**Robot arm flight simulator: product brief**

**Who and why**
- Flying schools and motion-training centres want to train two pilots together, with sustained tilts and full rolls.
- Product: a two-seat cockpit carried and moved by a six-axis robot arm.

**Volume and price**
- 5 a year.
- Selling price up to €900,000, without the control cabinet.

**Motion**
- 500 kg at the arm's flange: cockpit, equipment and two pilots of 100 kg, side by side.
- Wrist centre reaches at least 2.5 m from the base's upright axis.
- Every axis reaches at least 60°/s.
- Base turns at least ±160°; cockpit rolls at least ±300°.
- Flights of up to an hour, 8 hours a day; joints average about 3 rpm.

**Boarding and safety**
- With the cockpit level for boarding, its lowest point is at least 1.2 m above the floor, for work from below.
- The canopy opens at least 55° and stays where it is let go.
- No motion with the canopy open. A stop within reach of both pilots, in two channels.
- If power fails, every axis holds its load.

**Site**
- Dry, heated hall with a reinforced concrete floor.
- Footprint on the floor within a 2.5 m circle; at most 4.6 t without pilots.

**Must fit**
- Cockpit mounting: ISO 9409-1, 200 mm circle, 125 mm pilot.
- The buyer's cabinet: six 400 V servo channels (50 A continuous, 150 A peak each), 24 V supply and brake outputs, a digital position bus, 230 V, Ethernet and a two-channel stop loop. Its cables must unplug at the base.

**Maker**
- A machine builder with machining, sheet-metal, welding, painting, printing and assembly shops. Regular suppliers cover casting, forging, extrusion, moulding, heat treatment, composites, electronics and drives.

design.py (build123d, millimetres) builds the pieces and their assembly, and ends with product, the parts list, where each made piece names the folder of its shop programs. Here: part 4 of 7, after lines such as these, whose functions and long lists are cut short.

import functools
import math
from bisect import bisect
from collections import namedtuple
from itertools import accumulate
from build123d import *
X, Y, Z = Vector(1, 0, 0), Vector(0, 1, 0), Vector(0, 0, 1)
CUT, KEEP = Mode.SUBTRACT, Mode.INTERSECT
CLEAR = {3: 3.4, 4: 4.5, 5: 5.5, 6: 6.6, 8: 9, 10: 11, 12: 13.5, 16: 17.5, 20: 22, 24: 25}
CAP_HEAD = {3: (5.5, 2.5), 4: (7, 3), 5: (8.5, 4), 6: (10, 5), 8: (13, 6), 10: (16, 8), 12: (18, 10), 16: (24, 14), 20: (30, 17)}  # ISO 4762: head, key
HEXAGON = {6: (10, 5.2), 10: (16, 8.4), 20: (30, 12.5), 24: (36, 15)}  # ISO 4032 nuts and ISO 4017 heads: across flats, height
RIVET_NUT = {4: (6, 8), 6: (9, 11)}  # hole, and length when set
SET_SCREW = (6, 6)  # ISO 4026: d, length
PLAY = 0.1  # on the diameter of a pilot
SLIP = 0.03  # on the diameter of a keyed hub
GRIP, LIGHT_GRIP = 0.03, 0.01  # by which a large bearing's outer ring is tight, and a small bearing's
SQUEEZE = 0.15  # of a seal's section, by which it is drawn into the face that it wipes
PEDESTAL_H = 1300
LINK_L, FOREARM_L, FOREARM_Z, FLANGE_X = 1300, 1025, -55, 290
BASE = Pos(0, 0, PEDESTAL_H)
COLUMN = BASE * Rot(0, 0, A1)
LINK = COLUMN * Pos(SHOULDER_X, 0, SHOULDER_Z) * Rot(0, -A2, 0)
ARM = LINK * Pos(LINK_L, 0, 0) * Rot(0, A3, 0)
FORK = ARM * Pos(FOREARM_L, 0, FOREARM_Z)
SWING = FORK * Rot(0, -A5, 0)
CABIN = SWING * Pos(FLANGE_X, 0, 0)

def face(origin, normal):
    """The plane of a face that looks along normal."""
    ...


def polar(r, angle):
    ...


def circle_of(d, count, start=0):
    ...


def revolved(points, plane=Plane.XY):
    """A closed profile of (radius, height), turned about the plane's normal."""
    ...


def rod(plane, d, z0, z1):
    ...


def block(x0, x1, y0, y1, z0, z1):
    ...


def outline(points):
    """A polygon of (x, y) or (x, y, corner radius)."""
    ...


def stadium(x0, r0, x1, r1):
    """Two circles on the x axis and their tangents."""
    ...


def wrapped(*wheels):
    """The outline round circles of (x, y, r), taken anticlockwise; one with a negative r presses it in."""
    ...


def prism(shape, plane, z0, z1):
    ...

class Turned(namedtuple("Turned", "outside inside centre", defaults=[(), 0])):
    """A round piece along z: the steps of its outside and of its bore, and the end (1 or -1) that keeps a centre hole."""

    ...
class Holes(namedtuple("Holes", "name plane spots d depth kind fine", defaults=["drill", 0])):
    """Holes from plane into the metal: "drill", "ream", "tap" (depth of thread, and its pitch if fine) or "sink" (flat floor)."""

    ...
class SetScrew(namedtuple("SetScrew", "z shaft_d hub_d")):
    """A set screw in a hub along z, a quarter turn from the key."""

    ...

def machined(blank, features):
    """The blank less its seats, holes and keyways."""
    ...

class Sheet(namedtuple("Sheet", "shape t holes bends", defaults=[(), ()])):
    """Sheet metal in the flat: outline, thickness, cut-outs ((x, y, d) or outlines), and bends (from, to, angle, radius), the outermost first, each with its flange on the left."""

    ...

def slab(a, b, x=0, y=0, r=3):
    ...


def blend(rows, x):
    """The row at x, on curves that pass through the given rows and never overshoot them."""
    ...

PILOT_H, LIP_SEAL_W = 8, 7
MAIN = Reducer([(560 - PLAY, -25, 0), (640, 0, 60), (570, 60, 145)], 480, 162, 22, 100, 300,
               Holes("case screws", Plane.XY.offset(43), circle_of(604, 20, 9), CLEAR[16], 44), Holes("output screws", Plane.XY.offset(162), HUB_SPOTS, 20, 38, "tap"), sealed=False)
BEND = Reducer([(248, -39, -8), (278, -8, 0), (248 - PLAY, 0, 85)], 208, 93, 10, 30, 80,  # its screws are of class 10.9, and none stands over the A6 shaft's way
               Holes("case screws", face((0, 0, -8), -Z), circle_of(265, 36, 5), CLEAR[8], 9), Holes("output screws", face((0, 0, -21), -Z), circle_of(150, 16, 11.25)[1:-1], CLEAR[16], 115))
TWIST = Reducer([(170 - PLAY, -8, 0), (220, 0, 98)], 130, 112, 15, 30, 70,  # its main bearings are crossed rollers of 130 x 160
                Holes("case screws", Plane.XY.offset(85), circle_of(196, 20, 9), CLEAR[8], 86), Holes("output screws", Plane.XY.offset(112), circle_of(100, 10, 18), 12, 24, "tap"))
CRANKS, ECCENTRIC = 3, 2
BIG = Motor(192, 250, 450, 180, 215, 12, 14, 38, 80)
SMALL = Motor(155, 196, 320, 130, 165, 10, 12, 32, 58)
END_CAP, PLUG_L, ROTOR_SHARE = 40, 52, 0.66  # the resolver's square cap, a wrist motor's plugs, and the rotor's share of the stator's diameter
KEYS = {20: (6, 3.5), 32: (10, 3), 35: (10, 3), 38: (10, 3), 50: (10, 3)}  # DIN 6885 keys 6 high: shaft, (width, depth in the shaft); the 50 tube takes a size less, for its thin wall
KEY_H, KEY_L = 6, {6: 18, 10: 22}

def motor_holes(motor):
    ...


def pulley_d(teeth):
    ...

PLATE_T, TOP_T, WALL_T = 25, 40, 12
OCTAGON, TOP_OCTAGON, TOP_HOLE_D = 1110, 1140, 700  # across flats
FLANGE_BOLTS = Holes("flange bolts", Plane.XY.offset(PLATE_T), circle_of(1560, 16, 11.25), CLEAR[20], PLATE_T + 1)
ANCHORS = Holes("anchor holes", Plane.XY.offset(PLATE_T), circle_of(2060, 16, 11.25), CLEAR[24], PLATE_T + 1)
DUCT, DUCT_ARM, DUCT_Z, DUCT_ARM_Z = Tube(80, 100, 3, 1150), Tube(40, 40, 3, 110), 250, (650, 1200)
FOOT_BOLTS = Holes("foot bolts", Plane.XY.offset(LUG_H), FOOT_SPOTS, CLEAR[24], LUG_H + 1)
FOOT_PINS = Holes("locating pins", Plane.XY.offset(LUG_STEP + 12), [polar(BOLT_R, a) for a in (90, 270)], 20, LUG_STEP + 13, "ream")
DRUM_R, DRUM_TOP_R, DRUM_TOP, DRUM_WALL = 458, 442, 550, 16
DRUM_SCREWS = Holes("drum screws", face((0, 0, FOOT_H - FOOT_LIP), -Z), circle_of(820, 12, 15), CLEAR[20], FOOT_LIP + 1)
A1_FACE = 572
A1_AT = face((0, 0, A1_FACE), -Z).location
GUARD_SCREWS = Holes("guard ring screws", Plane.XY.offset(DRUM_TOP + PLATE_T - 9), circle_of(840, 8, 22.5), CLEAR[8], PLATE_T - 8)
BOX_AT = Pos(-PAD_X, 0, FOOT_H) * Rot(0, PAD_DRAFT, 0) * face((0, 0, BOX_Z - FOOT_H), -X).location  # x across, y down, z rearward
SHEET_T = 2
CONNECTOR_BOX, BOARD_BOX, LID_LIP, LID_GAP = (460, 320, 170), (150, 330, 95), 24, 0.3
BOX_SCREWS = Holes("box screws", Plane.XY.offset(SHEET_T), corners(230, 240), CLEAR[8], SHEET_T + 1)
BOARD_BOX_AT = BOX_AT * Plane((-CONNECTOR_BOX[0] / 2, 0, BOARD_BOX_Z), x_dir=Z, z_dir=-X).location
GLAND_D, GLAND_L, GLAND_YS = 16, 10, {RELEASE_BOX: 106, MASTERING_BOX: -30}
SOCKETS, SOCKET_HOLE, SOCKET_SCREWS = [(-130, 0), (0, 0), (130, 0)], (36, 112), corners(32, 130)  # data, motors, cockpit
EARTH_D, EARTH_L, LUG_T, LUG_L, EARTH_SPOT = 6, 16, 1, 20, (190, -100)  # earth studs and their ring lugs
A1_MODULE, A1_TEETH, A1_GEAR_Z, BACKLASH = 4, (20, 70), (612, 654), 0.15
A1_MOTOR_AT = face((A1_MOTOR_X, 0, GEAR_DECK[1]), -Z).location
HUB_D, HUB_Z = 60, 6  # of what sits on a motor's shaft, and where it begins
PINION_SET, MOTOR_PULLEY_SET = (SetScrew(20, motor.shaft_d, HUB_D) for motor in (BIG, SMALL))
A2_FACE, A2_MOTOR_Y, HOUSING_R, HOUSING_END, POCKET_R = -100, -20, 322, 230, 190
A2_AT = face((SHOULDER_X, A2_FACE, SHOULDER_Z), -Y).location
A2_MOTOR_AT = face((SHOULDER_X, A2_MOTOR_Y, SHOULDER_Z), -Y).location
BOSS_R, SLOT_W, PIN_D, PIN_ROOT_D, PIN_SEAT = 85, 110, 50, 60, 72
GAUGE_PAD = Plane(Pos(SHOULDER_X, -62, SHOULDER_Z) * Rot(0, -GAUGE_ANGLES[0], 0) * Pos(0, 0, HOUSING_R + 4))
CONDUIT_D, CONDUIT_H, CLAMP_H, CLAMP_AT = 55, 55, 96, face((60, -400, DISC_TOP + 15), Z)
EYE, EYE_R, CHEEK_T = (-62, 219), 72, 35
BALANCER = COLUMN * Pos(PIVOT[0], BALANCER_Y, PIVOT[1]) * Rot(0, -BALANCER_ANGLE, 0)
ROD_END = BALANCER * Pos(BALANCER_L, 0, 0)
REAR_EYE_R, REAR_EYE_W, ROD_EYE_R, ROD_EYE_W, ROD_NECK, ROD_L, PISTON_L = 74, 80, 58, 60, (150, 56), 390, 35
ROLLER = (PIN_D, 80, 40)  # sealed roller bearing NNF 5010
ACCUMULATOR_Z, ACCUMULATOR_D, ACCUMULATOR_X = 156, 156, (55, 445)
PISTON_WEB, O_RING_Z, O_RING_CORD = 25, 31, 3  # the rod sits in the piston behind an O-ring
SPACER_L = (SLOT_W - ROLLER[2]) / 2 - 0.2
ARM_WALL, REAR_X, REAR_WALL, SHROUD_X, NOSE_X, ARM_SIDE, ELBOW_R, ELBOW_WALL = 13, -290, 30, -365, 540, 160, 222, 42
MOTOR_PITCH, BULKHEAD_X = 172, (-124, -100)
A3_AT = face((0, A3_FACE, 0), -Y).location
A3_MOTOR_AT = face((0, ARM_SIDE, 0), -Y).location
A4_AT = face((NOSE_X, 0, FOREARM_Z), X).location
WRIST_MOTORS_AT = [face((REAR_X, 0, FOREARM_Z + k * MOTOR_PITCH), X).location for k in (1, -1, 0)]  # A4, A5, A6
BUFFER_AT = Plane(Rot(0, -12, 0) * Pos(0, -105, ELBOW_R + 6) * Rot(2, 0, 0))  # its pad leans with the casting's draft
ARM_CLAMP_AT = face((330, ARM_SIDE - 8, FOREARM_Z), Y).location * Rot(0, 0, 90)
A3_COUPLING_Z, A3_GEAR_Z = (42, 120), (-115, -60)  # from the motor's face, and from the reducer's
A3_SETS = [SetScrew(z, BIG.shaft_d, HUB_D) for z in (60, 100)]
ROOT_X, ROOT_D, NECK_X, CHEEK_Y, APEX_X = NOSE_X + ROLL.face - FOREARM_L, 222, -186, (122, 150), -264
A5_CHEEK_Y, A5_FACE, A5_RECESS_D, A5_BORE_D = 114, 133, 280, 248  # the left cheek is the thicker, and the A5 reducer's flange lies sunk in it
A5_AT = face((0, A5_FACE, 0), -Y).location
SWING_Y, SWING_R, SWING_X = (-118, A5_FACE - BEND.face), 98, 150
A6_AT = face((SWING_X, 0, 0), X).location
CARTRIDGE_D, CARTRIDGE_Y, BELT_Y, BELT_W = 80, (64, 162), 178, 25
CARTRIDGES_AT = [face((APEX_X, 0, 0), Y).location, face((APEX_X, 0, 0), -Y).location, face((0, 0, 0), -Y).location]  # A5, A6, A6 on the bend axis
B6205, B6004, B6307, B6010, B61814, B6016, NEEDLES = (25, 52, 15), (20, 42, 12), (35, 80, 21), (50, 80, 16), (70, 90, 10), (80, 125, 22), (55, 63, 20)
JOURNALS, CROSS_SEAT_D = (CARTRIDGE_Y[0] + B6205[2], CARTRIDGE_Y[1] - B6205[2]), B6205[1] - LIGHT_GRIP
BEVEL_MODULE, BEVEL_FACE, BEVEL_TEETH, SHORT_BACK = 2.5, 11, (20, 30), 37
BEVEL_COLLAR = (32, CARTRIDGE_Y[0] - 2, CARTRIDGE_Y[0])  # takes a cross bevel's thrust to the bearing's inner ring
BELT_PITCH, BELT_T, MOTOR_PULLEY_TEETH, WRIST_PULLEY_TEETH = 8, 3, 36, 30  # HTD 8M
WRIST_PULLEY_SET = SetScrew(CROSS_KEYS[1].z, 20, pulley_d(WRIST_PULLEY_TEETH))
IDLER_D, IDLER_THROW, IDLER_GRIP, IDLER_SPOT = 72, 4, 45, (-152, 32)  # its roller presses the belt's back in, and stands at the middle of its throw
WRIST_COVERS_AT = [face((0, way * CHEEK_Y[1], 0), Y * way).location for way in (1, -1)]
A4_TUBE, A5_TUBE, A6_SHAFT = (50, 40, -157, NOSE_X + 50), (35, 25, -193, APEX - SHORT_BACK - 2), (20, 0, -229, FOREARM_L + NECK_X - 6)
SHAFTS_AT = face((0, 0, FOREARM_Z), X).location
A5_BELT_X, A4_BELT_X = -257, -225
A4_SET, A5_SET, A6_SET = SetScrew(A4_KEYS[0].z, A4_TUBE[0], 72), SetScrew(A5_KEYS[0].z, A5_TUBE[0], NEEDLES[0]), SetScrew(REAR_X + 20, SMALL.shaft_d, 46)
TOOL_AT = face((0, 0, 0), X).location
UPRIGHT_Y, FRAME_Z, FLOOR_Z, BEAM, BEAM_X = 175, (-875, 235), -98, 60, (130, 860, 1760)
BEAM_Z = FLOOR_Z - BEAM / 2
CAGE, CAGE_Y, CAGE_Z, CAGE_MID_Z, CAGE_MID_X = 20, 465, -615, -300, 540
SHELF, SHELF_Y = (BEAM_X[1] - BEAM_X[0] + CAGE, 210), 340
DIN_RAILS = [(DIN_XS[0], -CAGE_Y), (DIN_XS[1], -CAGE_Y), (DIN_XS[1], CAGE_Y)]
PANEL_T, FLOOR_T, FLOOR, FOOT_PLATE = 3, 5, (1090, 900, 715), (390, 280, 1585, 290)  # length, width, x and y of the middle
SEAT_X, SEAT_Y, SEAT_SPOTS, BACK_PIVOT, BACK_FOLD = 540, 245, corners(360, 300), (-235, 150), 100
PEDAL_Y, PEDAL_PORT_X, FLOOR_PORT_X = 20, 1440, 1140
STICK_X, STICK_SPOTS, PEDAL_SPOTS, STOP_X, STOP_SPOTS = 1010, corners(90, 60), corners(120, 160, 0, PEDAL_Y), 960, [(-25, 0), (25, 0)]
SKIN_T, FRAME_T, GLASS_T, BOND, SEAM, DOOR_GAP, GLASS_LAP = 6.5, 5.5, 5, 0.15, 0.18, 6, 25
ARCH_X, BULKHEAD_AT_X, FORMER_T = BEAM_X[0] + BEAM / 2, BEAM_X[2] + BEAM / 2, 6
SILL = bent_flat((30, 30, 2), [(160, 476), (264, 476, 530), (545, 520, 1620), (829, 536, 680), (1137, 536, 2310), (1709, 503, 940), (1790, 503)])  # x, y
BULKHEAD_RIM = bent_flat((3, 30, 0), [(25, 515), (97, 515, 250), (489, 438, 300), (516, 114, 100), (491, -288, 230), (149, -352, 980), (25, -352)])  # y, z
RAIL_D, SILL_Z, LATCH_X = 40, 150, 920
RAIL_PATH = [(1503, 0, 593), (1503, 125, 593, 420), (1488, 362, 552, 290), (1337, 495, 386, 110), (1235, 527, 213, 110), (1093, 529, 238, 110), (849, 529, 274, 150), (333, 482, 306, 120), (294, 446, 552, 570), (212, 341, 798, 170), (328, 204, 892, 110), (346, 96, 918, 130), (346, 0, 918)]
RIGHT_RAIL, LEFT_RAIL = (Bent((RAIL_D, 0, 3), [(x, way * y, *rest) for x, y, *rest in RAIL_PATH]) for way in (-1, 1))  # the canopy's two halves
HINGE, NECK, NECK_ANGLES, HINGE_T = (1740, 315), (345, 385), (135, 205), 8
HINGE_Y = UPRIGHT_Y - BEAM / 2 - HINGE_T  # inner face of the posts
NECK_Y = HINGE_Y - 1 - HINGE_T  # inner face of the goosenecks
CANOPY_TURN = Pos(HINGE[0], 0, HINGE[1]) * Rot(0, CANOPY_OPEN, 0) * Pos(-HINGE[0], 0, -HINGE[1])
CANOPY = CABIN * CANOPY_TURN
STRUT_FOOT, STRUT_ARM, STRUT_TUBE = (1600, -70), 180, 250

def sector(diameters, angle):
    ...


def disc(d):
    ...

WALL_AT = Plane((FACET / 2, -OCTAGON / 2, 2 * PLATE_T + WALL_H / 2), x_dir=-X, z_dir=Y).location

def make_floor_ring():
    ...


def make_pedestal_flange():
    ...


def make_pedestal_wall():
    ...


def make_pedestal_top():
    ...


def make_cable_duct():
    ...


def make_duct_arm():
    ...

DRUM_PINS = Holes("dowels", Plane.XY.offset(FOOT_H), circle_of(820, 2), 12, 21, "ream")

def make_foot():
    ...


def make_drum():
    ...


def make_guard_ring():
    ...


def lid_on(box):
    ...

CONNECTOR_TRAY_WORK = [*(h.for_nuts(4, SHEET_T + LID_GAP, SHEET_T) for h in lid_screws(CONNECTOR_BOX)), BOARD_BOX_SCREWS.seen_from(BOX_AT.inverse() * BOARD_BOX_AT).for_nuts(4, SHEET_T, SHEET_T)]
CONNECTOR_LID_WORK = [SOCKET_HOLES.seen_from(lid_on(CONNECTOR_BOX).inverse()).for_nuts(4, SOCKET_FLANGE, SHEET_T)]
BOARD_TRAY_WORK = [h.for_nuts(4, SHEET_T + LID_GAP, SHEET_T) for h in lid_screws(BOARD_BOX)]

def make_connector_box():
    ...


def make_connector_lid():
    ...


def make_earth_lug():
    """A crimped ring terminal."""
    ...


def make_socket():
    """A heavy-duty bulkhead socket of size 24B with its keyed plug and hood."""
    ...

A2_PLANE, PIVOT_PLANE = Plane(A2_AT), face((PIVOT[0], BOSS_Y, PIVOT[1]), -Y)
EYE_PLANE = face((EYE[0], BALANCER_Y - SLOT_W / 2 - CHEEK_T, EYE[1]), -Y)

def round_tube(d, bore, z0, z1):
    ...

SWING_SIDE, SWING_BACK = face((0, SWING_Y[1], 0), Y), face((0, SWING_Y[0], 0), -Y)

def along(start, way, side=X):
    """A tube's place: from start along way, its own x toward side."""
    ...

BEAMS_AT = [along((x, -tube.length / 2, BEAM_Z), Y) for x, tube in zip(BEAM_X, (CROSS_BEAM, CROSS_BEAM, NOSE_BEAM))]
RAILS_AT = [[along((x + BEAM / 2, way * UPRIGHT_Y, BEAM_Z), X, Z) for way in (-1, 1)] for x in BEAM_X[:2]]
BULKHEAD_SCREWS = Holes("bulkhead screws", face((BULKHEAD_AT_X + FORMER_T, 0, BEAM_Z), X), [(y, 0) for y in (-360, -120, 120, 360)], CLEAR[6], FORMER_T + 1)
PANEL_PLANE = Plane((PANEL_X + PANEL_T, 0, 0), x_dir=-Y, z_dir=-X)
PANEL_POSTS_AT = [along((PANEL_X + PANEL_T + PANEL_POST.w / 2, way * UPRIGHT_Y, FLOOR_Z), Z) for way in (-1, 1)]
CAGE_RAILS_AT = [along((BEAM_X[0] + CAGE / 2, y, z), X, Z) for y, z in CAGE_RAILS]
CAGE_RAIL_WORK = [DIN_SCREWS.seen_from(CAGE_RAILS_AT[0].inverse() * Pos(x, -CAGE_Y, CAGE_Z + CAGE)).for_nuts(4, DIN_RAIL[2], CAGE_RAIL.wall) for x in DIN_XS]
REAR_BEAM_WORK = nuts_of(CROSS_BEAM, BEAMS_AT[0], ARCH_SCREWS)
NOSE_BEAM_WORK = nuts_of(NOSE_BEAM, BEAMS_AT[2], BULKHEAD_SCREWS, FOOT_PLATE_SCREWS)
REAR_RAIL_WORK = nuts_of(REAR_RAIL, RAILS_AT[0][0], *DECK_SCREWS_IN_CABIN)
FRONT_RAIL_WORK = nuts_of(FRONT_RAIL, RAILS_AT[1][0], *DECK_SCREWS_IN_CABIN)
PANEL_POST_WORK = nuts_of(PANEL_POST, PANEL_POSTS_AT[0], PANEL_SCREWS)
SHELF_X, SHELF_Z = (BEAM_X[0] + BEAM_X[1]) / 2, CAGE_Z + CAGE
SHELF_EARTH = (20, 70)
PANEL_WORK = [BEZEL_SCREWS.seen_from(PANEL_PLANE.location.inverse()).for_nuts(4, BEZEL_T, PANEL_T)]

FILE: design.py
def bulkhead():
    top, *bends, bottom = BULKHEAD_RIM.points
    half = BULKHEAD_RIM._replace(points=[(0, *top[1:]), *bends, (0, *bottom[1:])]).edges()
    rim = Face(Wire([*half, *(edge.mirror(Plane.YZ) for edge in half)]).offset_2d(-BULKHEAD_RIM.section[0] / 2 - BOND))
    return Sheet(rim if rim.normal_at().Z > 0 else -rim, FORMER_T, [slab(880, 540, 0, 185, 230), slab(700, 120, 0, -232, 55), *((y, BEAM_Z, CLEAR[6]) for y, _ in BULKHEAD_SCREWS.spots)])


def make_bulkhead():
    return bulkhead().solid()


# ================================================================ canopy hinge
def round_hinge(r, angle):
    x, z = polar(r, angle)
    return (HINGE[0] + x, HINGE[1] + z)


HINGE_LUG_T, HINGE_LUG_R, LUG_SPOTS = 12, 19, [round_hinge(sum(NECK) / 2, angle) for angle in (140, 147)]
STRUT_TOP = round_hinge(STRUT_ARM, NECK_ANGLES[1] - 7)
LUG_SCREWS = [Holes("lug screws", face((0, way * (NECK_Y + HINGE_T), 0), Y * way), [(x, -way * z) for x, z in LUG_SPOTS], CLEAR[8], HINGE_T + 1) for way in (-1, 1)]
HINGE_LUG_WORK = [Holes("lug screws", Plane.XY.offset(HINGE_LUG_T), LUG_SPOTS, 8, HINGE_LUG_T + 3, "tap")]
HINGE_POST = Sheet(outline([(1570, -150, 5), (1725, -150, 5), (1725, -60), (1770, 290), (1770, 345, 25), (1710, 345, 25), (1570, -40, 20)]), HINGE_T)
HINGE_POST_WORK = [Holes("shoulder screws", Plane.XY.offset(HINGE_T), [HINGE, STRUT_FOOT], 10, HINGE_T + 3, "tap")]
GOOSENECK_WORK = [Holes("strut screw", Plane.XY.offset(HINGE_T), [STRUT_TOP], 10, HINGE_T + 3, "tap"), Holes("pivot", Plane.XY.offset(HINGE_T), [HINGE], 12, HINGE_T + 1, "ream")]
STRUT_Y, STRUT_EYE, SHOULDER_THREAD = NECK_Y - 12, 25, 16.4
STRUT_OPEN = (CANOPY_TURN * Pos(STRUT_TOP[0], STRUT_Y, STRUT_TOP[1])).position - Vector(STRUT_FOOT[0], STRUT_Y, STRUT_FOOT[1])
STRUT_SHUT = (Vector(STRUT_TOP) - Vector(STRUT_FOOT)).length
STRUT = CABIN * Plane((STRUT_FOOT[0], STRUT_Y, STRUT_FOOT[1]), x_dir=Y, z_dir=STRUT_OPEN).location


def gooseneck():
    start, end = NECK_ANGLES
    with BuildSketch(mode=Mode.PRIVATE) as sketch:
        add(sector((2 * NECK[1], 2 * NECK[0]), end - start).rotate(Axis.Z, start))
        add(outline([(0, 0), polar(NECK[1] - 5, end), polar(NECK[1] - 5, end - 9), polar(46, end - 90)]))
        add(disc(56))
    return Sheet(sketch.sketch.face().moved(Pos(HINGE)), HINGE_T, [(*spot, CLEAR[8]) for spot in LUG_SPOTS])


def make_gooseneck():
    return machined(gooseneck().solid(), GOOSENECK_WORK)


def make_hinge_post():
    return machined(HINGE_POST.solid(), HINGE_POST_WORK)


def hinge_lug():
    """Its saddle is welded round the rail's front bow, and a gooseneck is screwed to its tail."""
    bow = min(Wire(LEFT_RAIL.edges()[:3]).positions([k / 400 for k in range(401)]), key=lambda p: abs(p.Y - NECK_Y + HINGE_LUG_T / 2))
    tail = Vector(LUG_SPOTS[1]) - Vector(bow.X, bow.Z)
    with BuildSketch(mode=Mode.PRIVATE) as sketch:
        add(stadium(0, HINGE_LUG_R + 3, tail.length, HINGE_LUG_R))
        add([disc(RAIL_D + 1.4), slab(80, 80, -30)], mode=CUT)
    return Sheet(sketch.sketch.face().moved(Plane((bow.X, bow.Z), x_dir=tail, z_dir=Z).location), HINGE_LUG_T)


def make_hinge_lug():
    return machined(hinge_lug().solid(), HINGE_LUG_WORK)


def make_strut_tube():
    with BuildPart() as piece:
        add([rod(Plane.XY, 22, 10, STRUT_TUBE), rod(face((0, 0, 0), X), 26, HINGE_Y - STRUT_Y - STRUT_EYE + 0.2, HINGE_Y - STRUT_Y - 0.2)])
        add([rod(face((0, 0, 0), X), 12, -30, 30), rod(Plane.XY, 17, 20, STRUT_TUBE - 15), rod(Plane.XY, 10.1, 20, STRUT_TUBE)], mode=CUT)
    return piece.part


def make_strut_rod():
    """Its piston meets the tube's floor with the canopy shut, and the tube's head with it open."""
    top = STRUT_OPEN.length
    eye, piston = face((0, 0, top), X), 20 + top - STRUT_SHUT
    with BuildPart() as piece:
        add([rod(Plane.XY, 10, piston, top - 10), rod(Plane.XY, 16.9, piston, STRUT_TUBE - 15), rod(eye, 26, NECK_Y - STRUT_Y - STRUT_EYE + 0.2, NECK_Y - STRUT_Y - 0.2)])
        add(rod(eye, 12, -30, 30), mode=CUT)
    return piece.part


def shoulder_screw(length):
    """ISO 7379, 12 with M10."""
    with BuildPart(mode=Mode.PRIVATE) as piece:
        add(revolved([(0, -SHOULDER_THREAD), (5, -SHOULDER_THREAD), (5, 0), (5.97, 0), (5.97, length), (9, length), (9, length + 9), (0, length + 9)]))
        with BuildSketch(Plane.XY.offset(length + 9)):
            RegularPolygon(3, 6, major_radius=False)
        extrude(amount=-5, mode=CUT)
    return piece.part


# ================================================================ canopy latch, on the left rail; z runs inward along its spindle
RAIL_Y, SILL_Y = RAIL_PATH[5][1], SILL.points[3][1] - SILL.section[0] / 2
RAIL_Z = blend([(x, z) for x, _, z, _ in RAIL_PATH[6:4:-1]], LATCH_X)[1]
LATCH_AT = face((LATCH_X, RAIL_Y, RAIL_Z), -Y).location
LATCH_TURN, SPINDLE_D, HOOK_R, HOOK_T, HANDLE_L, HANDLE_T, HANDLE_Z, STOP_R, WASHER_T = 90, 12, 68, 6, 125, 12, -38, 21, 2.5
LATCH_BOSS = Turned([(20, -17, RAIL_D / 2), (56, RAIL_D / 2, RAIL_D / 2 + 8)], [(SPINDLE_D + 0.1, -17, RAIL_D / 2 + 8)])
BOSS_FACE = LATCH_BOSS.outside[1][2]
HOOK_Z = BOSS_FACE + (1 - SQUEEZE) * WASHER_T
LATCH_SLEEVE = Turned([(18, HANDLE_Z, LATCH_BOSS.outside[0][1] - 0.1)], [(SPINDLE_D + 0.2, HANDLE_Z, LATCH_BOSS.outside[0][1] - 0.1)])
SPINDLE_Z = (HANDLE_Z - HANDLE_T, BOSS_FACE + 12)
BOSS_HOLE = Holes("latch boss", Plane(LATCH_AT).offset(RAIL_D / 2), [(0, 0)], 20.5, RAIL_D + 1)
LATCH_PORT = Holes("latch sleeve", face((LATCH_X, RAIL_Y - HANDLE_Z, RAIL_Z), Y), [(0, 0)], 21, 25)
STOP_HOLE = Holes("stop pin", Plane.XY.offset(BOSS_FACE), [(-STOP_R, 0)], 6, 9, "ream")
HANDLE_SET = SetScrew(HANDLE_T / 2, SPINDLE_D, 34)
OUTER_HANDLE = Sheet(stadium(0, HANDLE_SET.hub_d / 2, HANDLE_L, 9).rotate(Axis.Z, -90), HANDLE_T)
OUTER_HANDLE_WORK = [Holes("spindle", Plane.XY.offset(HANDLE_T), [(0, 0)], SPINDLE_D, HANDLE_T + 1, "ream"), HANDLE_SET.thread()]


def arc_slot(r, width, start, end):
    with BuildSketch(mode=Mode.PRIVATE) as sketch:
        SlotArc(Edge.make_three_point_arc(*(polar(r, a) for a in (start, (start + end) / 2, end))), width)
    return sketch.sketch.face()


def inner_handle():
    """Upright, the latch is open. Pushed forward, its hook swings under the striker; the ends of the short slot are its stops."""
    with BuildSketch(mode=Mode.PRIVATE) as sketch:
        add([disc(64), stadium(0, 16, HANDLE_L, 10).rotate(Axis.Z, 90), outline([(0, -22), (HOOK_R + 20, -24, 5), (HOOK_R + 24, 26, 20), (0, 22)])])
        add(arc_slot(HOOK_R, 12.6, -40, 2), mode=CUT)
    return Sheet(sketch.sketch.face(), HOOK_T, [(0, 0, SPINDLE_D + 0.2), arc_slot(STOP_R, 6.2, 180, 180 + LATCH_TURN)])


def make_inner_handle():
    return inner_handle().solid()


def make_outer_handle():
    return machined(OUTER_HANDLE.solid(), OUTER_HANDLE_WORK)


def make_latch_boss():
    return machined(LATCH_BOSS.solid(), [STOP_HOLE])


def make_latch_sleeve():
    return LATCH_SLEEVE.solid()


def make_latch_spindle():
    return round_tube(SPINDLE_D, 0, *SPINDLE_Z)


# ================================================================ guard lock on the right sill, and the latch's striker on the left
LOCK, LOCK_DROP, TONGUE_T, TONGUE_PLATE_T, STRIKER_T = (40, 130, 70), 45, 3, 8, 12
LOCK_AT = Pos(LATCH_X, LOCK[0] / 2 - SILL_Y, SILL_Z) * Rot(0, math.degrees(math.atan2(SILL_Z + LOCK_DROP - HINGE[1], HINGE[0] - LATCH_X)), 90) * Pos(0, 0, LOCK_DROP)  # z is the way that the tongue leaves
LOCK_SCREWS = Holes("lock screws", face((LOCK[0] / 2, 0, -LOCK_DROP), X), [(-35, 0), (35, 0)], CLEAR[6], LOCK[0] + 1)
TONGUE_X = SILL_Y - LOCK[0] / 2 - RAIL_Y + RAIL_D / 2 + TONGUE_PLATE_T
TONGUE_SCREWS = Holes("tongue screws", face((TONGUE_X + TONGUE_T, 0, 30), X), [(-16, 0), (16, 0)], CLEAR[5], TONGUE_T + 1)
TONGUE_PLATE, TONGUE_PLATE_AT = Sheet(slab(60, 64, 0, 21, 6), TONGUE_PLATE_T), TONGUE_SCREWS.plane.offset(-TONGUE_T - TONGUE_PLATE_T).location
TONGUE_PLATE_WORK = [Holes("tongue screws", Plane.XY.offset(TONGUE_PLATE_T), TONGUE_SCREWS.spots, 5, TONGUE_PLATE_T + 2, "tap")]
SILLS_AT = [Pos(0, 0, SILL_Z) * Rot(turn, 0, 0) for turn in (180, 0)]
SILL_WORK = [LOCK_SCREWS.seen_from(SILLS_AT[0].inverse() * LOCK_AT).for_nuts(6, LOCK[0], SILL.section[2])]
STRIKER_SCREWS = SILL_WORK[0].seen_from(SILLS_AT[1])
STRIKER = (LATCH_X, RAIL_Z - HOOK_R)
STRIKER_PLATE = Sheet(outline([(LATCH_X + x, z, 6) for x, z in ((-50, SILL_Z - 22), (50, SILL_Z - 22), (50, SILL_Z + 20), (14, STRIKER[1] + 18), (-14, STRIKER[1] + 18), (-50, SILL_Z + 20))]), STRIKER_T)
STRIKER_WORK = [Holes("sill screws", Plane.XY.offset(STRIKER_T), [(at.position.X, at.position.Z) for at in STRIKER_SCREWS.places()], CLEAR[6], STRIKER_T + 1), Holes("striker", Plane.XY.offset(STRIKER_T), [STRIKER], 10, STRIKER_T + 3, "tap")]


def make_striker_plate():
    return machined(STRIKER_PLATE.solid(), STRIKER_WORK)


def make_tongue_plate():
    return machined(TONGUE_PLATE.solid(), TONGUE_PLATE_WORK)


def make_canopy_lock():
    """With the knob that releases it from inside."""
    with BuildPart() as piece:
        extrude(slab(*LOCK[:2], r=4), -LOCK[2])
        add(rod(LOCK_SCREWS.plane, 30, 0, 18))
        add([block(-3.5, 3.5, -13, 13, -32, 0), *LOCK_SCREWS.solids()], mode=CUT)
    return piece.part


def make_lock_tongue():
    with BuildPart() as piece:
        with BuildSketch(Plane.YZ.offset(TONGUE_X)):
            add([slab(50, 20, 0, 30), slab(20, 56)])
            add(slab(10, 12, 0, -16, 1), mode=CUT)
        extrude(amount=TONGUE_T)
        add(TONGUE_SCREWS.solids(), mode=CUT)
    return piece.part


# ================================================================ bought parts
@functools.cache
def cap_screw(d, length):
    head, key = CAP_HEAD[d]
    with BuildPart(mode=Mode.PRIVATE) as piece:
        add(revolved([(0, -length), (0.44 * d, -length), (d / 2, 0.06 * d - length), (d / 2, 0), (head / 2, 0), (head / 2, 0.9 * d), (head / 2 - 0.1 * d, d), (0, d)]))
        with BuildSketch(Plane.XY.offset(d)):
            RegularPolygon(key / 2, 6, major_radius=False)
        extrude(amount=-0.55 * d, mode=CUT)
    return piece.part


def hexagon(d, height=0):
    with BuildPart(mode=Mode.PRIVATE) as piece:
        with BuildSketch():
            RegularPolygon(HEXAGON[d][0] / 2, 6, major_radius=False)
        extrude(amount=height or HEXAGON[d][1])
    return piece.part


def hex_bolt(d, length):
    return hexagon(d).fuse(rod(Plane.XY, d, -length, 0))


def hex_nut(d, height=0):
    return hexagon(d, height).cut(rod(Plane.XY, d, 0, d))


def rivet_nut(d):
    return round_tube(RIVET_NUT[d][0], d, -RIVET_NUT[d][1], 0)


def dowel(d, length):
    return revolved([(0, 0), (0.4 * d, 0), (d / 2, d / 10), (d / 2, length - d / 10), (0.4 * d, length), (0, length)])


def race(size, gap):
    bore, outside, width = size
    low, high = (bore / 2 + share * (outside - bore) + gap for share in (0.16, 0.34))
    return [(low, 0), (low, width / 4 - gap), (high, width / 4 - gap), (high, 0.75 * width + gap), (low, 0.75 * width + gap), (low, width)]


def inner_ring(size, grip=0):
    bore, outside, width = size
    return revolved([((bore - grip) / 2, 0), *race(size, 0), ((bore - grip) / 2, width)])


def outer_ring(size):
    bore, outside, width = size
    return revolved([(outside / 2, 0), *race(size, 0.05), (outside / 2, width)])


def key(width):
    ends = (KEY_L[width] - width) / 2
    return prism(stadium(-ends, width / 2, ends, width / 2), Plane.XY, 0, KEY_H)


def keyed_bore(d, z0, z1):
    width, depth = KEYS[d]
    return [rod(Plane.XY, d + SLIP, z0, z1), block(0, d / 2 + KEY_H - depth + 0.3, -width / 2, width / 2, z0, z1)]


def fitted_key(d, z0, z1):
    width, depth = KEYS[d]
    return block(d / 2 - depth, d / 2 + KEY_H - depth, -width / 2, width / 2, z0, z1)


def hub(solids, *bores, sets=()):
    """A wheel or sleeve with keyed bores of (d, from, to), and threads for its set screws."""
    with BuildPart(mode=Mode.PRIVATE) as piece:
        add(solids)
        for bore in bores:
            add(keyed_bore(*bore), mode=CUT)
        for screw in sets:
            add(screw.solids(), mode=CUT)
    return piece.part


def toothed_rim(teeth, z0, z1, *flanges):
    with BuildPart(mode=Mode.PRIVATE) as piece:
        with BuildSketch(Plane.XY.offset(z0)):
            Circle(pulley_d(teeth) / 2)
            with PolarLocations(pulley_d(teeth) / 2 - 0.8, teeth, 90):
                Circle(2.6, mode=CUT)
        extrude(amount=z1 - z0)
        for span in flanges:
            add(rod(Plane.XY, pulley_d(teeth) + 2 * BELT_T + 1, *span))
    return piece.part


def belt(teeth, centres, *idlers):
    """Round two like pulleys, and under the idlers at (x, y)."""
    r = pulley_d(teeth) / 2
    back, inside = (prism(wrapped((0, 0, r + t), (centres, 0, r + t), *((*spot, t - BELT_T - IDLER_D / 2) for spot in idlers)), Plane.XY, 0, BELT_W) for t in (BELT_T, 0))
    return back - inside


def make_motor_pulley():
    """One track for the A5 belt and one for the A4 belt, each between flanges."""
    a5, a4 = A5_BELT_X - REAR_X, A4_BELT_X - REAR_X
    end = a4 + BELT_W + 3
    rim = toothed_rim(MOTOR_PULLEY_TEETH, a5 - 3, end, (a5 - 3, a5 - 1), (a5 + BELT_W + 1, a4 - 1), (end - 2, end))
    return hub([rim, rod(Plane.XY, HUB_D, HUB_Z, a5)], (SMALL.shaft_d, HUB_Z, end), sets=[MOTOR_PULLEY_SET])


def tube_pulley(tube, belt_x, screw, clear_d, hub_end, *openings):
    """Its long hub reaches back over what lies inside it."""
    rim = toothed_rim(MOTOR_PULLEY_TEETH, belt_x - 2, belt_x + BELT_W + 2).fuse(rod(Plane.XY, screw.hub_d, belt_x, hub_end))
    return hub(rim.cut(rod(Plane.XY, clear_d, belt_x - 2, tube[2]), *openings), (tube[0], tube[2], hub_end), sets=[screw])


def make_a4_pulley():
    """With the needle bearing's seat, and a way to the A5 pulley's set screw."""
    return tube_pulley(A4_TUBE, A4_BELT_X, A4_SET, 58, BULKHEAD_X[0] - 0.5, rod(Plane.XY.offset(A4_BELT_X - 2), NEEDLES[1] - GRIP, 0, NEEDLES[2]), rod(Plane(A5_SET.place()), SET_SCREW[0] + 1, 0, 20))


def make_a5_pulley():
    return tube_pulley(A5_TUBE, A5_BELT_X, A5_SET, 48, A4_TUBE[2] - 3)


def make_wrist_pulley():
    z0, z1 = BELT_Y - 2, BELT_Y + BELT_W + 2
    return hub(toothed_rim(WRIST_PULLEY_TEETH, z0, z1, (z0, z0 + 1.5), (z1 - 1.5, z1)), (20, z0, z1), sets=[WRIST_PULLEY_SET])


def make_idler():
    """A roller on its stand. The roller is off centre, so turning the stand sets the belt's tension."""
    low, high = BELT_Y - CHEEK_Y[1] - 2, BELT_Y - CHEEK_Y[1] + BELT_W + 1
    with BuildPart() as piece:
        add(rod(Plane.XY, 24, 0, low))
        with Locations((IDLER_THROW, 0)):
            add(rod(Plane.XY, IDLER_D, low, high))
        add([rod(Plane.XY, 8.4, 0, high), rod(Plane.XY, 14, IDLER_GRIP, high)], mode=CUT)
    return piece.part


def involute(teeth, module, backlash):
    """Half the width of a tooth at six radii from root to tip: (radius, half angle)."""
    pitch = module * teeth / 2
    base, inv = pitch * math.cos(math.radians(20)), lambda a: math.tan(a) - a
    half = (math.pi * module / 2 - backlash) / 2 / pitch + inv(math.radians(20))
    return [(r, half - inv(math.acos(min(base / r, 1)))) for r in (pitch + module * k for k in (-1.25, -0.75, -0.4, 0, 0.5, 1))]


def spur_gear(teeth, z0, z1, phase=0, root=0.25):
    """root: the fillet's width over the module."""
    (floor, half), *flank = involute(teeth, A1_MODULE, BACKLASH)
    foot = max(half, flank[0][1]) + root * A1_MODULE / floor
    fillet_points = [(floor, foot), (floor + 0.3 * (flank[0][0] - floor), flank[0][1] + 0.3 * (foot - flank[0][1])), flank[0]]
    at = lambda k, way, points: [Vector(*polar(r, 360 * (k + phase) / teeth + way * math.degrees(half)), z0) for r, half in points]
    edges = []
    for k in range(teeth):
        for way in (-1, 1):
            edges += [Edge.make_three_point_arc(*at(k, way, fillet_points)), Edge.make_spline(at(k, way, flank))]
        edges += [Edge.make_line(*at(k, -1, flank[-1:]), *at(k, 1, flank[-1:])), Edge.make_line(*at(k, 1, fillet_points[:1]), *at(k + 1, -1, fillet_points[:1]))]
    with BuildPart(mode=Mode.PRIVATE) as piece:
        extrude(Face(Wire(edges)), z1 - z0, dir=Z)
    return piece.part


def bevel_gear(teeth, bore, back, hub_d, phase, recess=0, collar=None):
    """A mitre gear with its cone's tip at the origin and its hub toward +z."""
    r, s = BEVEL_MODULE * teeth / 2, math.sqrt(0.5)
    virtual, toe = r / s, 1 - BEVEL_FACE * s / r
    flank = [(radius * math.cos(half) - virtual, radius * math.sin(half)) for radius, half in involute(teeth / s, BEVEL_MODULE, 0.12)]
    flank = [(flank[0][0] - 0.5, flank[0][1]), *flank[1:]]
    heel = [Vector(r + up * s, way * half, r - up * s) for way in (1, -1) for up, half in flank[::way]]
    tooth = Solid.make_loft([Wire.make_polygon([p * f for p in heel]) for f in (toe, 1)], ruled=True)
    root = Vector(r - 1.25 * BEVEL_MODULE * s, r + 1.25 * BEVEL_MODULE * s)
    near, far = root * (toe - 0.01), root * 1.01
    with BuildPart(mode=Mode.PRIVATE) as piece:
        add(revolved([(0, near.Y), (near.X, near.Y), (far.X, far.Y), (hub_d / 2, far.Y + 3), (hub_d / 2, back), (0, back)]))
        add([tooth.rotate(Axis.Z, 360 * (k + phase) / teeth) for k in range(teeth)])
        if recess:
            add(rod(Plane.XY, 46, 0, recess), mode=CUT)
        if collar:
            add(rod(Plane.XY, *collar))
    return hub(piece.part, (bore, 0, back + 5))


def cross_bevel(teeth, hub_d):
    return bevel_gear(teeth, 20, BEVEL_COLLAR[1], hub_d, 0.5, collar=BEVEL_COLLAR)


def make_centre_gear():
    z0, z1 = (A1_FACE - z for z in A1_GEAR_Z[::-1])
    with BuildPart() as piece:
        add([spur_gear(A1_TEETH[1], z0 + 2, z1 - 2, 0.5), rod(Plane.XY, MAIN.bore - 0.4, z1 - 4, 20)])
        add([rod(Plane.XY, 84, z0, 20), rod(Plane.XY, B61814[1] - GRIP, z0, z0 + 2 + B61814[2])], mode=CUT)
    return piece.part


def input_cam(reducer, gap):
    return rod(Plane.XY, reducer.bore + 12 + gap, 20 - gap, 45 + gap)


def make_a5_input():
    z0, z1 = A5_FACE - BELT_Y - BELT_W - 1, A5_FACE - BELT_Y + 2
    return rod(Plane.XY, BEND.bore - 0.1, z1, 50).fuse(rod(Plane.XY, 20, z0, z1), fitted_key(20, z0 + 3, z1 - 3), input_cam(BEND, -0.1))


def make_a6_input():
    z1 = SHORT_BACK - SWING_X
    return rod(Plane.XY, TWIST.bore - 0.1, z1, 50).fuse(rod(Plane.XY, 20, z1 - 18, z1), fitted_key(20, z1 - 17, z1 - 1), input_cam(TWIST, -0.1))


def bearing_places(reducer):
    """Width of a reducer's two main bearings, and where each begins."""
    width, behind_seal = reducer.bearing_w or 1.3 * reducer.section, LIP_SEAL_W + 1
    return width, (reducer.case[0][1] + (behind_seal if reducer.sealed else 2), reducer.case[-1][2] - behind_seal - width)


def counterbored(holes):
    """Clearance holes with room for their screws' heads."""
    heads = Holes("counterbores", holes.plane.offset(20), holes.spots, 1.5 * holes.d + 1, 20, "sink")
    return [holes] if holes.kind == "tap" else [holes, heads]


def reducer_case(reducer):
    width, (rear, front) = bearing_places(reducer)
    seat = reducer.output_d + 2 * reducer.section
    bore = [(seat, reducer.case[0][1], rear + width), (seat - reducer.section, rear + width, front), (seat, front, reducer.case[-1][2])]
    return machined(Turned(reducer.case, bore).solid(), counterbored(reducer.case_holes))


def main_bearing(reducer):
    return round_tube(reducer.output_d + 2 * reducer.section, reducer.output_d + 0.1, 0, bearing_places(reducer)[0])


def oil_seal(reducer):
    return round_tube(reducer.output_d + 2 * reducer.section, reducer.output_d - 2 * SQUEEZE * reducer.section, 0, LIP_SEAL_W)


def seal_places(reducer):
    """At the output, and at the back of a sealed reducer."""
    return up(reducer.case[-1][2] - LIP_SEAL_W) + (up(reducer.case[0][1]) if reducer.sealed else [])


def disc_room(reducer):
    """From and to of the cycloid discs, the circle of the cranks and posts, and the cranks' and posts' diameters."""
    width, (_, front) = bearing_places(reducer)
    return reducer.case[0][1] + width + 10, min(front, reducer.face - 2.6 * reducer.output_holes.d - 4), 0.6 * reducer.output_d, 0.11 * reducer.output_d, 0.19 * reducer.output_d


def reducer_output(reducer, bore_to, through=0, discs=False):
    rear = reducer.case[0][1]
    with BuildPart(mode=Mode.PRIVATE) as piece:
        add(Turned([(reducer.output_d, rear, reducer.face), (reducer.pilot - PLAY, reducer.face, reducer.face + PILOT_H)]).solid())
        if discs:
            z0, z1, circle, crank, post = disc_room(reducer)
            add(rod(Plane.XY, reducer.output_d + 1, z0, z1), mode=CUT)
            with Locations(*circle_of(circle, CRANKS, 60)):
                add(rod(Plane.XY, post, z0, z1))
            with Locations(*circle_of(circle, CRANKS)):
                add(rod(Plane.XY, crank, rear, z1 + 10), mode=CUT)
        add([rod(Plane.XY, reducer.bore, rear, bore_to), rod(Plane.XY, through, rear, reducer.face + PILOT_H) if through else input_cam(reducer, 0)], mode=CUT)
    return machined(piece.part, counterbored(reducer.output_holes))


def cycloid_disc(reducer):
    z0, z1, circle, crank, post = disc_room(reducer)
    r = (reducer.output_d + reducer.section) / 2 - ECCENTRIC - 0.5
    with BuildPart(mode=Mode.PRIVATE) as piece:
        with BuildSketch():
            with BuildLine():
                for k in range(2 * reducer.lobes):
                    ThreePointArc(*(polar(r + ECCENTRIC * (-1) ** k * (j == 1), 90 * (2 * k + j) / reducer.lobes) for j in range(3)))
            make_face()
            Circle(reducer.bore / 2 + 2 * ECCENTRIC, mode=CUT)
            for d, start in ((1.4 * crank, 0), (post + 4 * ECCENTRIC, 60)):
                with Locations(*circle_of(circle, CRANKS, start)):
                    Circle(d / 2, mode=CUT)
        extrude(amount=(z1 - z0) / reducer.discs - 1)
    return piece.part


def disc_places(reducer):
    z0, z1 = disc_room(reducer)[:2]
    return [Pos(0, 0, z0 + (z1 - z0) * k / reducer.discs + 0.5) for k in range(reducer.discs)]


def crank_places(reducer):
    return [Pos(spot) for spot in circle_of(disc_room(reducer)[2], CRANKS)]


def crankshaft(reducer):
    """With the roller bearings on its cams."""
    z0, z1, _, crank, _ = disc_room(reducer)
    return Turned([(crank, reducer.case[0][1], z0), (1.4 * crank, z0, z1), (crank, z1, z1 + 10)]).solid()


def motor_zones(motor):
    """From and to of the winding, the brake and the resolver, and the diameter of the room that they share."""
    back = -motor.length
    return (back + 115, -motor.flange - 16), (back + 58, back + 103), (back + 15, back + 45), round(0.82 * motor.square)


def motor_plugs(motor):
    """Where the power and the resolver lead leave their keyed plugs: on a main motor's side, and behind a wrist motor's end shield."""
    if motor is BIG:
        return [face((motor.square / 2 + 25, 0, z), X) for z in (-260, -310)]
    return [face((19 - motor.square / 2, y, END_CAP - motor.length - PLUG_L), -Z) for y in (-24, 24)]


def make_motor_plug():
    """A keyed M23 plug with its coupling nut."""
    return Turned([(24, -PLUG_L, -38), (29, -38, -20), (25, -20, -6), (19, -6, 0)]).solid()

def motor_housing(motor):
    holes = motor_holes(motor)
    winding, brake, resolver, room = motor_zones(motor)
    with BuildPart(mode=Mode.PRIVATE) as piece:
        with BuildSketch():
            Rectangle(motor.square, motor.square)
            Circle(motor.corner_d / 2, mode=KEEP)
        extrude(amount=-motor.flange)
        with BuildSketch(Plane.XY.offset(-motor.flange)):
            Rectangle(motor.square - 2, motor.square - 2)
            with PolarLocations(motor.circle / 2 + 18 * math.sqrt(2), 4, 45, rotate=False):
                RectangleRounded(36 + 2.2 * motor.screw, 36 + 2.2 * motor.screw, motor.screw, mode=CUT)
        extrude(amount=END_CAP - motor.length + motor.flange)
        for z in (winding[0] - 8, winding[1] - 8):  # the seams of the two end shields
            with BuildSketch(Plane.XY.offset(z)):
                Rectangle(motor.square, motor.square)
                Rectangle(motor.square - 6, motor.square - 6, mode=CUT)
            extrude(amount=3, mode=CUT)
        add(prism(slab(0.54 * motor.square, 0.58 * motor.square, r=6), Plane.XY, -motor.length, END_CAP - motor.length))
        chamfer(piece.edges().group_by(Axis.Z)[0], 3)
        add(rod(Plane.XY, motor.pilot - PLAY, 0, 4))
        if motor is BIG:
            add([rod(plug, d, -35, 0) for plug, d in zip(motor_plugs(motor), (34, 26))])
        add([rod(Plane.XY, room, brake[0], winding[1]), rod(Plane.XY, 60, -motor.length + 8, resolver[1]), rod(Plane.XY, 25.1, resolver[1], brake[0]), rod(Plane.XY, motor.shaft_d + 7.1, winding[1], 4), *holes.solids()], mode=CUT)
    return piece.part


def motor_stator(motor):
    winding, _, _, room = motor_zones(motor)
    return round_tube(room, ROTOR_SHARE * room + 2, *winding)


def motor_brake(motor):
    _, brake, _, room = motor_zones(motor)
    return round_tube(room, motor.shaft_d + 8, *brake)


def motor_resolver(motor):
    return round_tube(60, 26, *motor_zones(motor)[2])


def motor_rotor(motor):
    winding, brake, resolver, room = motor_zones(motor)
    steps = [(25, resolver[0], brake[0] + 0.1), (motor.shaft_d + 7, brake[0] + 0.1, winding[0]), (ROTOR_SHARE * room, winding[0], winding[1] - 0.1), (motor.shaft_d + 7, winding[1] - 0.1, 5), (motor.shaft_d, 5, motor.shaft_l)]
    return Turned(steps).solid().fuse(fitted_key(motor.shaft_d, 12, motor.shaft_l - 4))


def input_gear(reducer, bore, z0, z1, *sets):
    """The input gear of a reducer, keyed to what drives it."""
    return hub(rod(Plane.XY, reducer.bore - 0.4, z0, z1), (bore, z0, z1), sets=sets)


def make_a3_coupling():
    return hub(rod(Plane.XY, HUB_D, *A3_COUPLING_Z), (BIG.shaft_d, *A3_COUPLING_Z), sets=A3_SETS)


def make_a6_coupling():
    """The web between its bores takes the A6 bevel's thrust to the motor's shaft."""
    z0, z1 = REAR_X + HUB_Z, A5_TUBE[2] - 3
    return hub(round_tube(A6_SET.hub_d, 12, z0, z1), (SMALL.shaft_d, z0, REAR_X + SMALL.shaft_l), (A6_SHAFT[0], A6_SHAFT[2], z1), sets=[A6_SET])


def make_anchor():
    """What stands above the floor of a bonded anchor M24, with its nut and washer."""
    with BuildPart() as piece:
        with BuildSketch(Plane.XY.offset(4)):
            RegularPolygon(18, 6, major_radius=False)
        extrude(amount=21)
        add([rod(Plane.XY, 44, 0, 4), rod(Plane.XY, 24, -PLATE_T, 36)])
    return piece.part


def grub_screw(d, length):
    with BuildPart(mode=Mode.PRIVATE) as piece:
        add(rod(Plane.XY, d, -length, 0))
        with BuildSketch():
            RegularPolygon(d / 4, 6, major_radius=False)
        extrude(amount=-0.4 * d, mode=CUT)
    return piece.part


# ================================================================ assembly
COPIES, SCREWS = {}, {}  # of each piece: the body and place of every copy; of each screw: its size


def copies(name, piece, **bodies):
    """The piece at its place, or places, on each body."""
    COPIES[name] = [(body, place) for body, where in bodies.items() for place in (where if isinstance(where, list) else [where])]
    return [place * piece for _, place in COPIES[name]]


def screws(name, d, length, **bodies):
    SCREWS[name] = (d, length)
    return copies(name, hex_bolt(d, length) if name.endswith("bolt") else cap_screw(d, length), **bodies)


def at(frames, *features):
    """The places of holes, or of a list of places, in one frame or several."""
    return [frame * place for frame in (frames if isinstance(frames, list) else [frames]) for f in features for place in (f.places() if isinstance(f, Holes) else f)]


def up(*heights):
    return [Pos(0, 0, z) for z in heights]


def turns(count, start=0):
    return [Rot(0, 0, start + 360 * k / count) for k in range(count)]


def seated(frame, *features):
    """The places of keys or set screws."""
    return [frame * feature.place() for feature in features]


SIDES = (-1, 1)
A1_CASE, A1_OUTPUT = COLUMN * A1_AT, BASE * A1_AT
A2_CASE, A2_OUTPUT = COLUMN * A2_AT, LINK * face((0, A2_FACE, 0), -Y).location
A3_CASE, A3_OUTPUT = ARM * A3_AT, LINK * Pos(LINK_L, 0, 0) * A3_AT
A4_CASE, A5_CASE, A5_OUTPUT, A6_CASE = ARM * A4_AT, FORK * A5_AT, SWING * A5_AT, SWING * A6_AT
A1_MOTOR, A2_MOTOR, A3_MOTOR = COLUMN * A1_MOTOR_AT, COLUMN * A2_MOTOR_AT, ARM * A3_MOTOR_AT
WRIST_MOTORS = A4_MOTOR, A5_MOTOR, A6_MOTOR = at(ARM, WRIST_MOTORS_AT)
CARTRIDGES = A5_CROSS, A6_CROSS, _ = at(FORK, CARTRIDGES_AT)
A6_BEND, SHAFTS, APEX_AT = SWING * CARTRIDGES_AT[2], ARM * SHAFTS_AT, FORK * face((APEX_X, 0, 0), -X).location
CONNECTOR_BOX_ON, BOARD_BOX_ON = BASE * BOX_AT, BASE * BOARD_BOX_AT
WALL_BOXES_ON = {box: BOARD_BOX_ON * Pos(*box[3:], BOARD_BOX[2] + 2 * SHEET_T) for box in GLAND_YS}
PIVOT_ON, EYE_ON, ROD_ON = COLUMN * PIVOT_PLANE.location, LINK * EYE_PLANE.location, ROD_END * face((-ROD_NECK[0] - ROD_L, 0, 0), X).location
ACCUMULATOR_ON, CYLINDER_ON, FLANGE_ON = BALANCER * face((0, 0, ACCUMULATOR_Z), X).location, BALANCER * face((0, 0, 0), X).location, CABIN * TOOL_AT
CLAMPS_ON = [COLUMN * CLAMP_AT.location, ARM * ARM_CLAMP_AT]
GAUGE_ON, BUFFER_ON = COLUMN * GAUGE_PAD.location, ARM * BUFFER_AT.location
DUCT_ON = Rot(0, 0, 180) * Pos(OCTAGON / 2, 0, 0)
SEATS_ON = [CABIN * Pos(SEAT_X, way * SEAT_Y, FLOOR_Z + FLOOR_T) for way in SIDES]
STICKS_ON = [CABIN * Pos(STICK_X, way * SEAT_Y, FLOOR_Z + FLOOR_T) for way in SIDES]
PEDALS_ON = [CABIN * Pos(FOOT_PLATE[2], way * (FOOT_PLATE[3] + PEDAL_Y) - PEDAL_Y, FLOOR_Z + FLOOR_T) for way in SIDES]
STOP_ON, PANEL_ON = CABIN * Pos(STOP_X, 0, FLOOR_Z + FLOOR_T), CABIN * PANEL_PLANE.location
SHELVES_ON = [CABIN * Pos(SHELF_X, way * SHELF_Y, SHELF_Z) for way in SIDES]
BEARING_ZS = (CARTRIDGE_Y[0], JOURNALS[1])
SPACER_ZS = (0, SLOT_W - SPACER_L)
ROLLER_Z = (SLOT_W - ROLLER[2]) / 2
ROLLERS_ON = [PIVOT_ON * Pos(0, 0, ROLLER_Z), EYE_ON * Pos(0, 0, ROLLER_Z - SLOT_W - CHEEK_T)]
GEAR_BEARING_ON = COLUMN * Pos(0, 0, A1_GEAR_Z[1] - 2 - B61814[2])
ROOT_BEARING_ON, PILOT_BEARING_ON = SHAFTS * Pos(0, 0, FOREARM_L + ROOT_X + PILOT_H), SHAFTS * Pos(0, 0, A6_SHAFT[3] - B6004[2])
TUBE_BEARING_ON, SWING_BEARING_ON = SHAFTS * Pos(0, 0, BULKHEAD_X[0]), SWING * SWING_BACK.offset(-B6016[2]).location
NEEDLES_ON, A5_PULLEY_ON, PISTON_ON = SHAFTS * Pos(0, 0, A4_BELT_X - 2), FORK * face((0, 0, 0), Y).location, ROD_ON * Pos(0, 0, -PISTON_WEB)
COVERS_ON, CONNECTOR_LID_ON = at(FORK, WRIST_COVERS_AT), CONNECTOR_BOX_ON * lid_on(CONNECTOR_BOX)
LOCK_ON, TONGUE_ON, BEHIND_PLATE = CABIN * LOCK_AT, CANOPY * LOCK_AT, face((0, 0, -HINGE_T), -Z).location
LATCH_ON = CANOPY * LATCH_AT
HANDLE_ON = LATCH_ON * Pos(0, 0, SPINDLE_Z[0])
BOX_EARTHS, SHELF_EARTH_ON = [CONNECTOR_BOX_ON * Pos(EARTH_SPOT), CONNECTOR_LID_ON * Pos(EARTH_SPOT[0], -EARTH_SPOT[1])], SHELVES_ON[0] * Pos(SHELF_EARTH) * Rot(0, 0, 90)
# The rivet nuts of each piece that has them
BOX_NUTS = {"Connector box-1": at(CONNECTOR_BOX_ON, *CONNECTOR_TRAY_WORK), "Connector lid-1": at(CONNECTOR_LID_ON, *CONNECTOR_LID_WORK), "Board box-1": at(BOARD_BOX_ON, *BOARD_TRAY_WORK)}
PANEL_NUTS = {"Instrument panel-1": at(PANEL_ON, *PANEL_WORK)}
CAGE_NUTS = {f"Cage rail-{k}": at(CABIN * place, *CAGE_RAIL_WORK) for k, place in enumerate(CAGE_RAILS_AT[:4], 1)}
TERMINALS_ON, RELAYS_ON = ([CABIN * Pos(*spot, z) for spot in DIN_RAILS] for z in (CAGE_MID_Z + CAGE / 2, SHELF_Z))
FRAME_NUTS = {f"{name}-{k}": at(CABIN * place, *work) for name, places, work in (
    ("Rear beam", BEAMS_AT[:1], REAR_BEAM_WORK), ("Nose beam", BEAMS_AT[2:], NOSE_BEAM_WORK), ("Rear rail", RAILS_AT[0], REAR_RAIL_WORK), ("Front rail", RAILS_AT[1], FRONT_RAIL_WORK), ("Panel post", PANEL_POSTS_AT, PANEL_POST_WORK), ("Sill", SILLS_AT, SILL_WORK))
    for k, place in enumerate(places, 1)}


def all_of(nuts):
    return [place for places in nuts.values() for place in places]


def earths(height):
    """The places of a part of the three earth points."""
    return {"base": at(BOX_EARTHS, up(height)), "cockpit": at(SHELF_EARTH_ON, up(height))}


def upright_sheet(y, t):
    """The places of a flat (x, z) piece on both sides, with its inner face at y."""
    return [Plane.XZ.offset(y).location, Plane.XZ.offset(-y - t).location]


def on_shelves(size):
    return [shelf * Pos(size[3] - SHELF_X, 0, SHEET_T) * turn for shelf, turn in zip(SHELVES_ON, turns(2))]


def screws_under(units, spots, t):
    """The screws that hold bought units on a sheet of that thickness."""
    return at(units, Holes("", face((0, 0, -t), -Z), [(x, -y) for x, y in spots], 0, 0))


def inward(frame, spot, y, way=1):
    return frame * face((spot[0], way * y, spot[1]), Y * -way).location


if __name__ == "__main__":
    assembly = Compound(children=[
        *copies("Floor ring", make_floor_ring(), base=turns(4)),  # Floor ring
        *copies("Anchor", make_anchor(), base=ANCHORS.places()),  # Anchor
        *copies("Pedestal flange", make_pedestal_flange(), base=at(Pos(0, 0, PLATE_T), turns(2))),  # Pedestal flange
        *screws("Flange bolt", 20, 45, base=FLANGE_BOLTS.places(PLATE_T)),  # Flange bolt
        *copies("Pedestal wall", make_pedestal_wall(), base=at(turns(2, 45), [WALL_AT])),  # Pedestal wall
        *copies("Pedestal top", make_pedestal_top(), base=Pos(0, 0, PEDESTAL_H - TOP_T)),  # Pedestal top
        *copies("Duct arm", make_duct_arm(), base=[DUCT_ON * along((0, 0, z), X, Y) for z in DUCT_ARM_Z]),  # Duct arm
        *copies("Cable duct", make_cable_duct(), base=DUCT_ON * Pos(DUCT_ARM.length + DUCT.w / 2, 0, DUCT_Z)),  # Cable duct
        *copies("Foot pin", dowel(20, 80), base=[BASE * Pos(*spot, -24) for spot in FOOT_PINS.spots]),  # Foot pin
        *copies("Foot", make_foot(), base=BASE),  # Foot
        *screws("Foot bolt", 24, 100, base=at(BASE, FOOT_BOLTS)),  # Foot bolt
        *copies("Drum dowel", dowel(12, 40), base=at(BASE, DRUM_PINS.places(-20))),  # Drum dowel
        *copies("Drum", make_drum(), base=BASE),  # Drum
        *screws("Drum screw", 20, 55, base=at(BASE, DRUM_SCREWS)),  # Drum screw
        *copies("Guard ring", make_guard_ring(), base=BASE * Pos(0, 0, DRUM_TOP)),  # Guard ring
        *screws("Guard ring screw", 8, 30, base=at(BASE, GUARD_SCREWS)),  # Guard ring screw
        *copies("Connector box", make_connector_box(), base=CONNECTOR_BOX_ON),  # Connector box
        *screws("Connector box screw", 8, 16, base=at(CONNECTOR_BOX_ON, BOX_SCREWS)),  # Connector box screw
        *copies("Connector lid", make_connector_lid(), base=CONNECTOR_LID_ON),  # Connector lid
        *copies("Small rivet nut", rivet_nut(4), base=all_of(BOX_NUTS), cockpit=all_of(PANEL_NUTS | CAGE_NUTS)),  # Small rivet nut
        *copies("Earth stud", rod(Plane.XY, EARTH_D, 0, EARTH_L), **earths(0)),  # Earth stud
        *copies("Earth lug", make_earth_lug(), **earths(SHEET_T)),  # Earth lug
        *copies("Earth nut", hex_nut(EARTH_D), **earths(SHEET_T + LUG_T)),  # Earth nut
        *copies("Socket", make_socket(), base=[CONNECTOR_BOX_ON * Pos(*spot, CONNECTOR_BOX[2] + 2 * SHEET_T) for spot in SOCKETS]),  # Socket
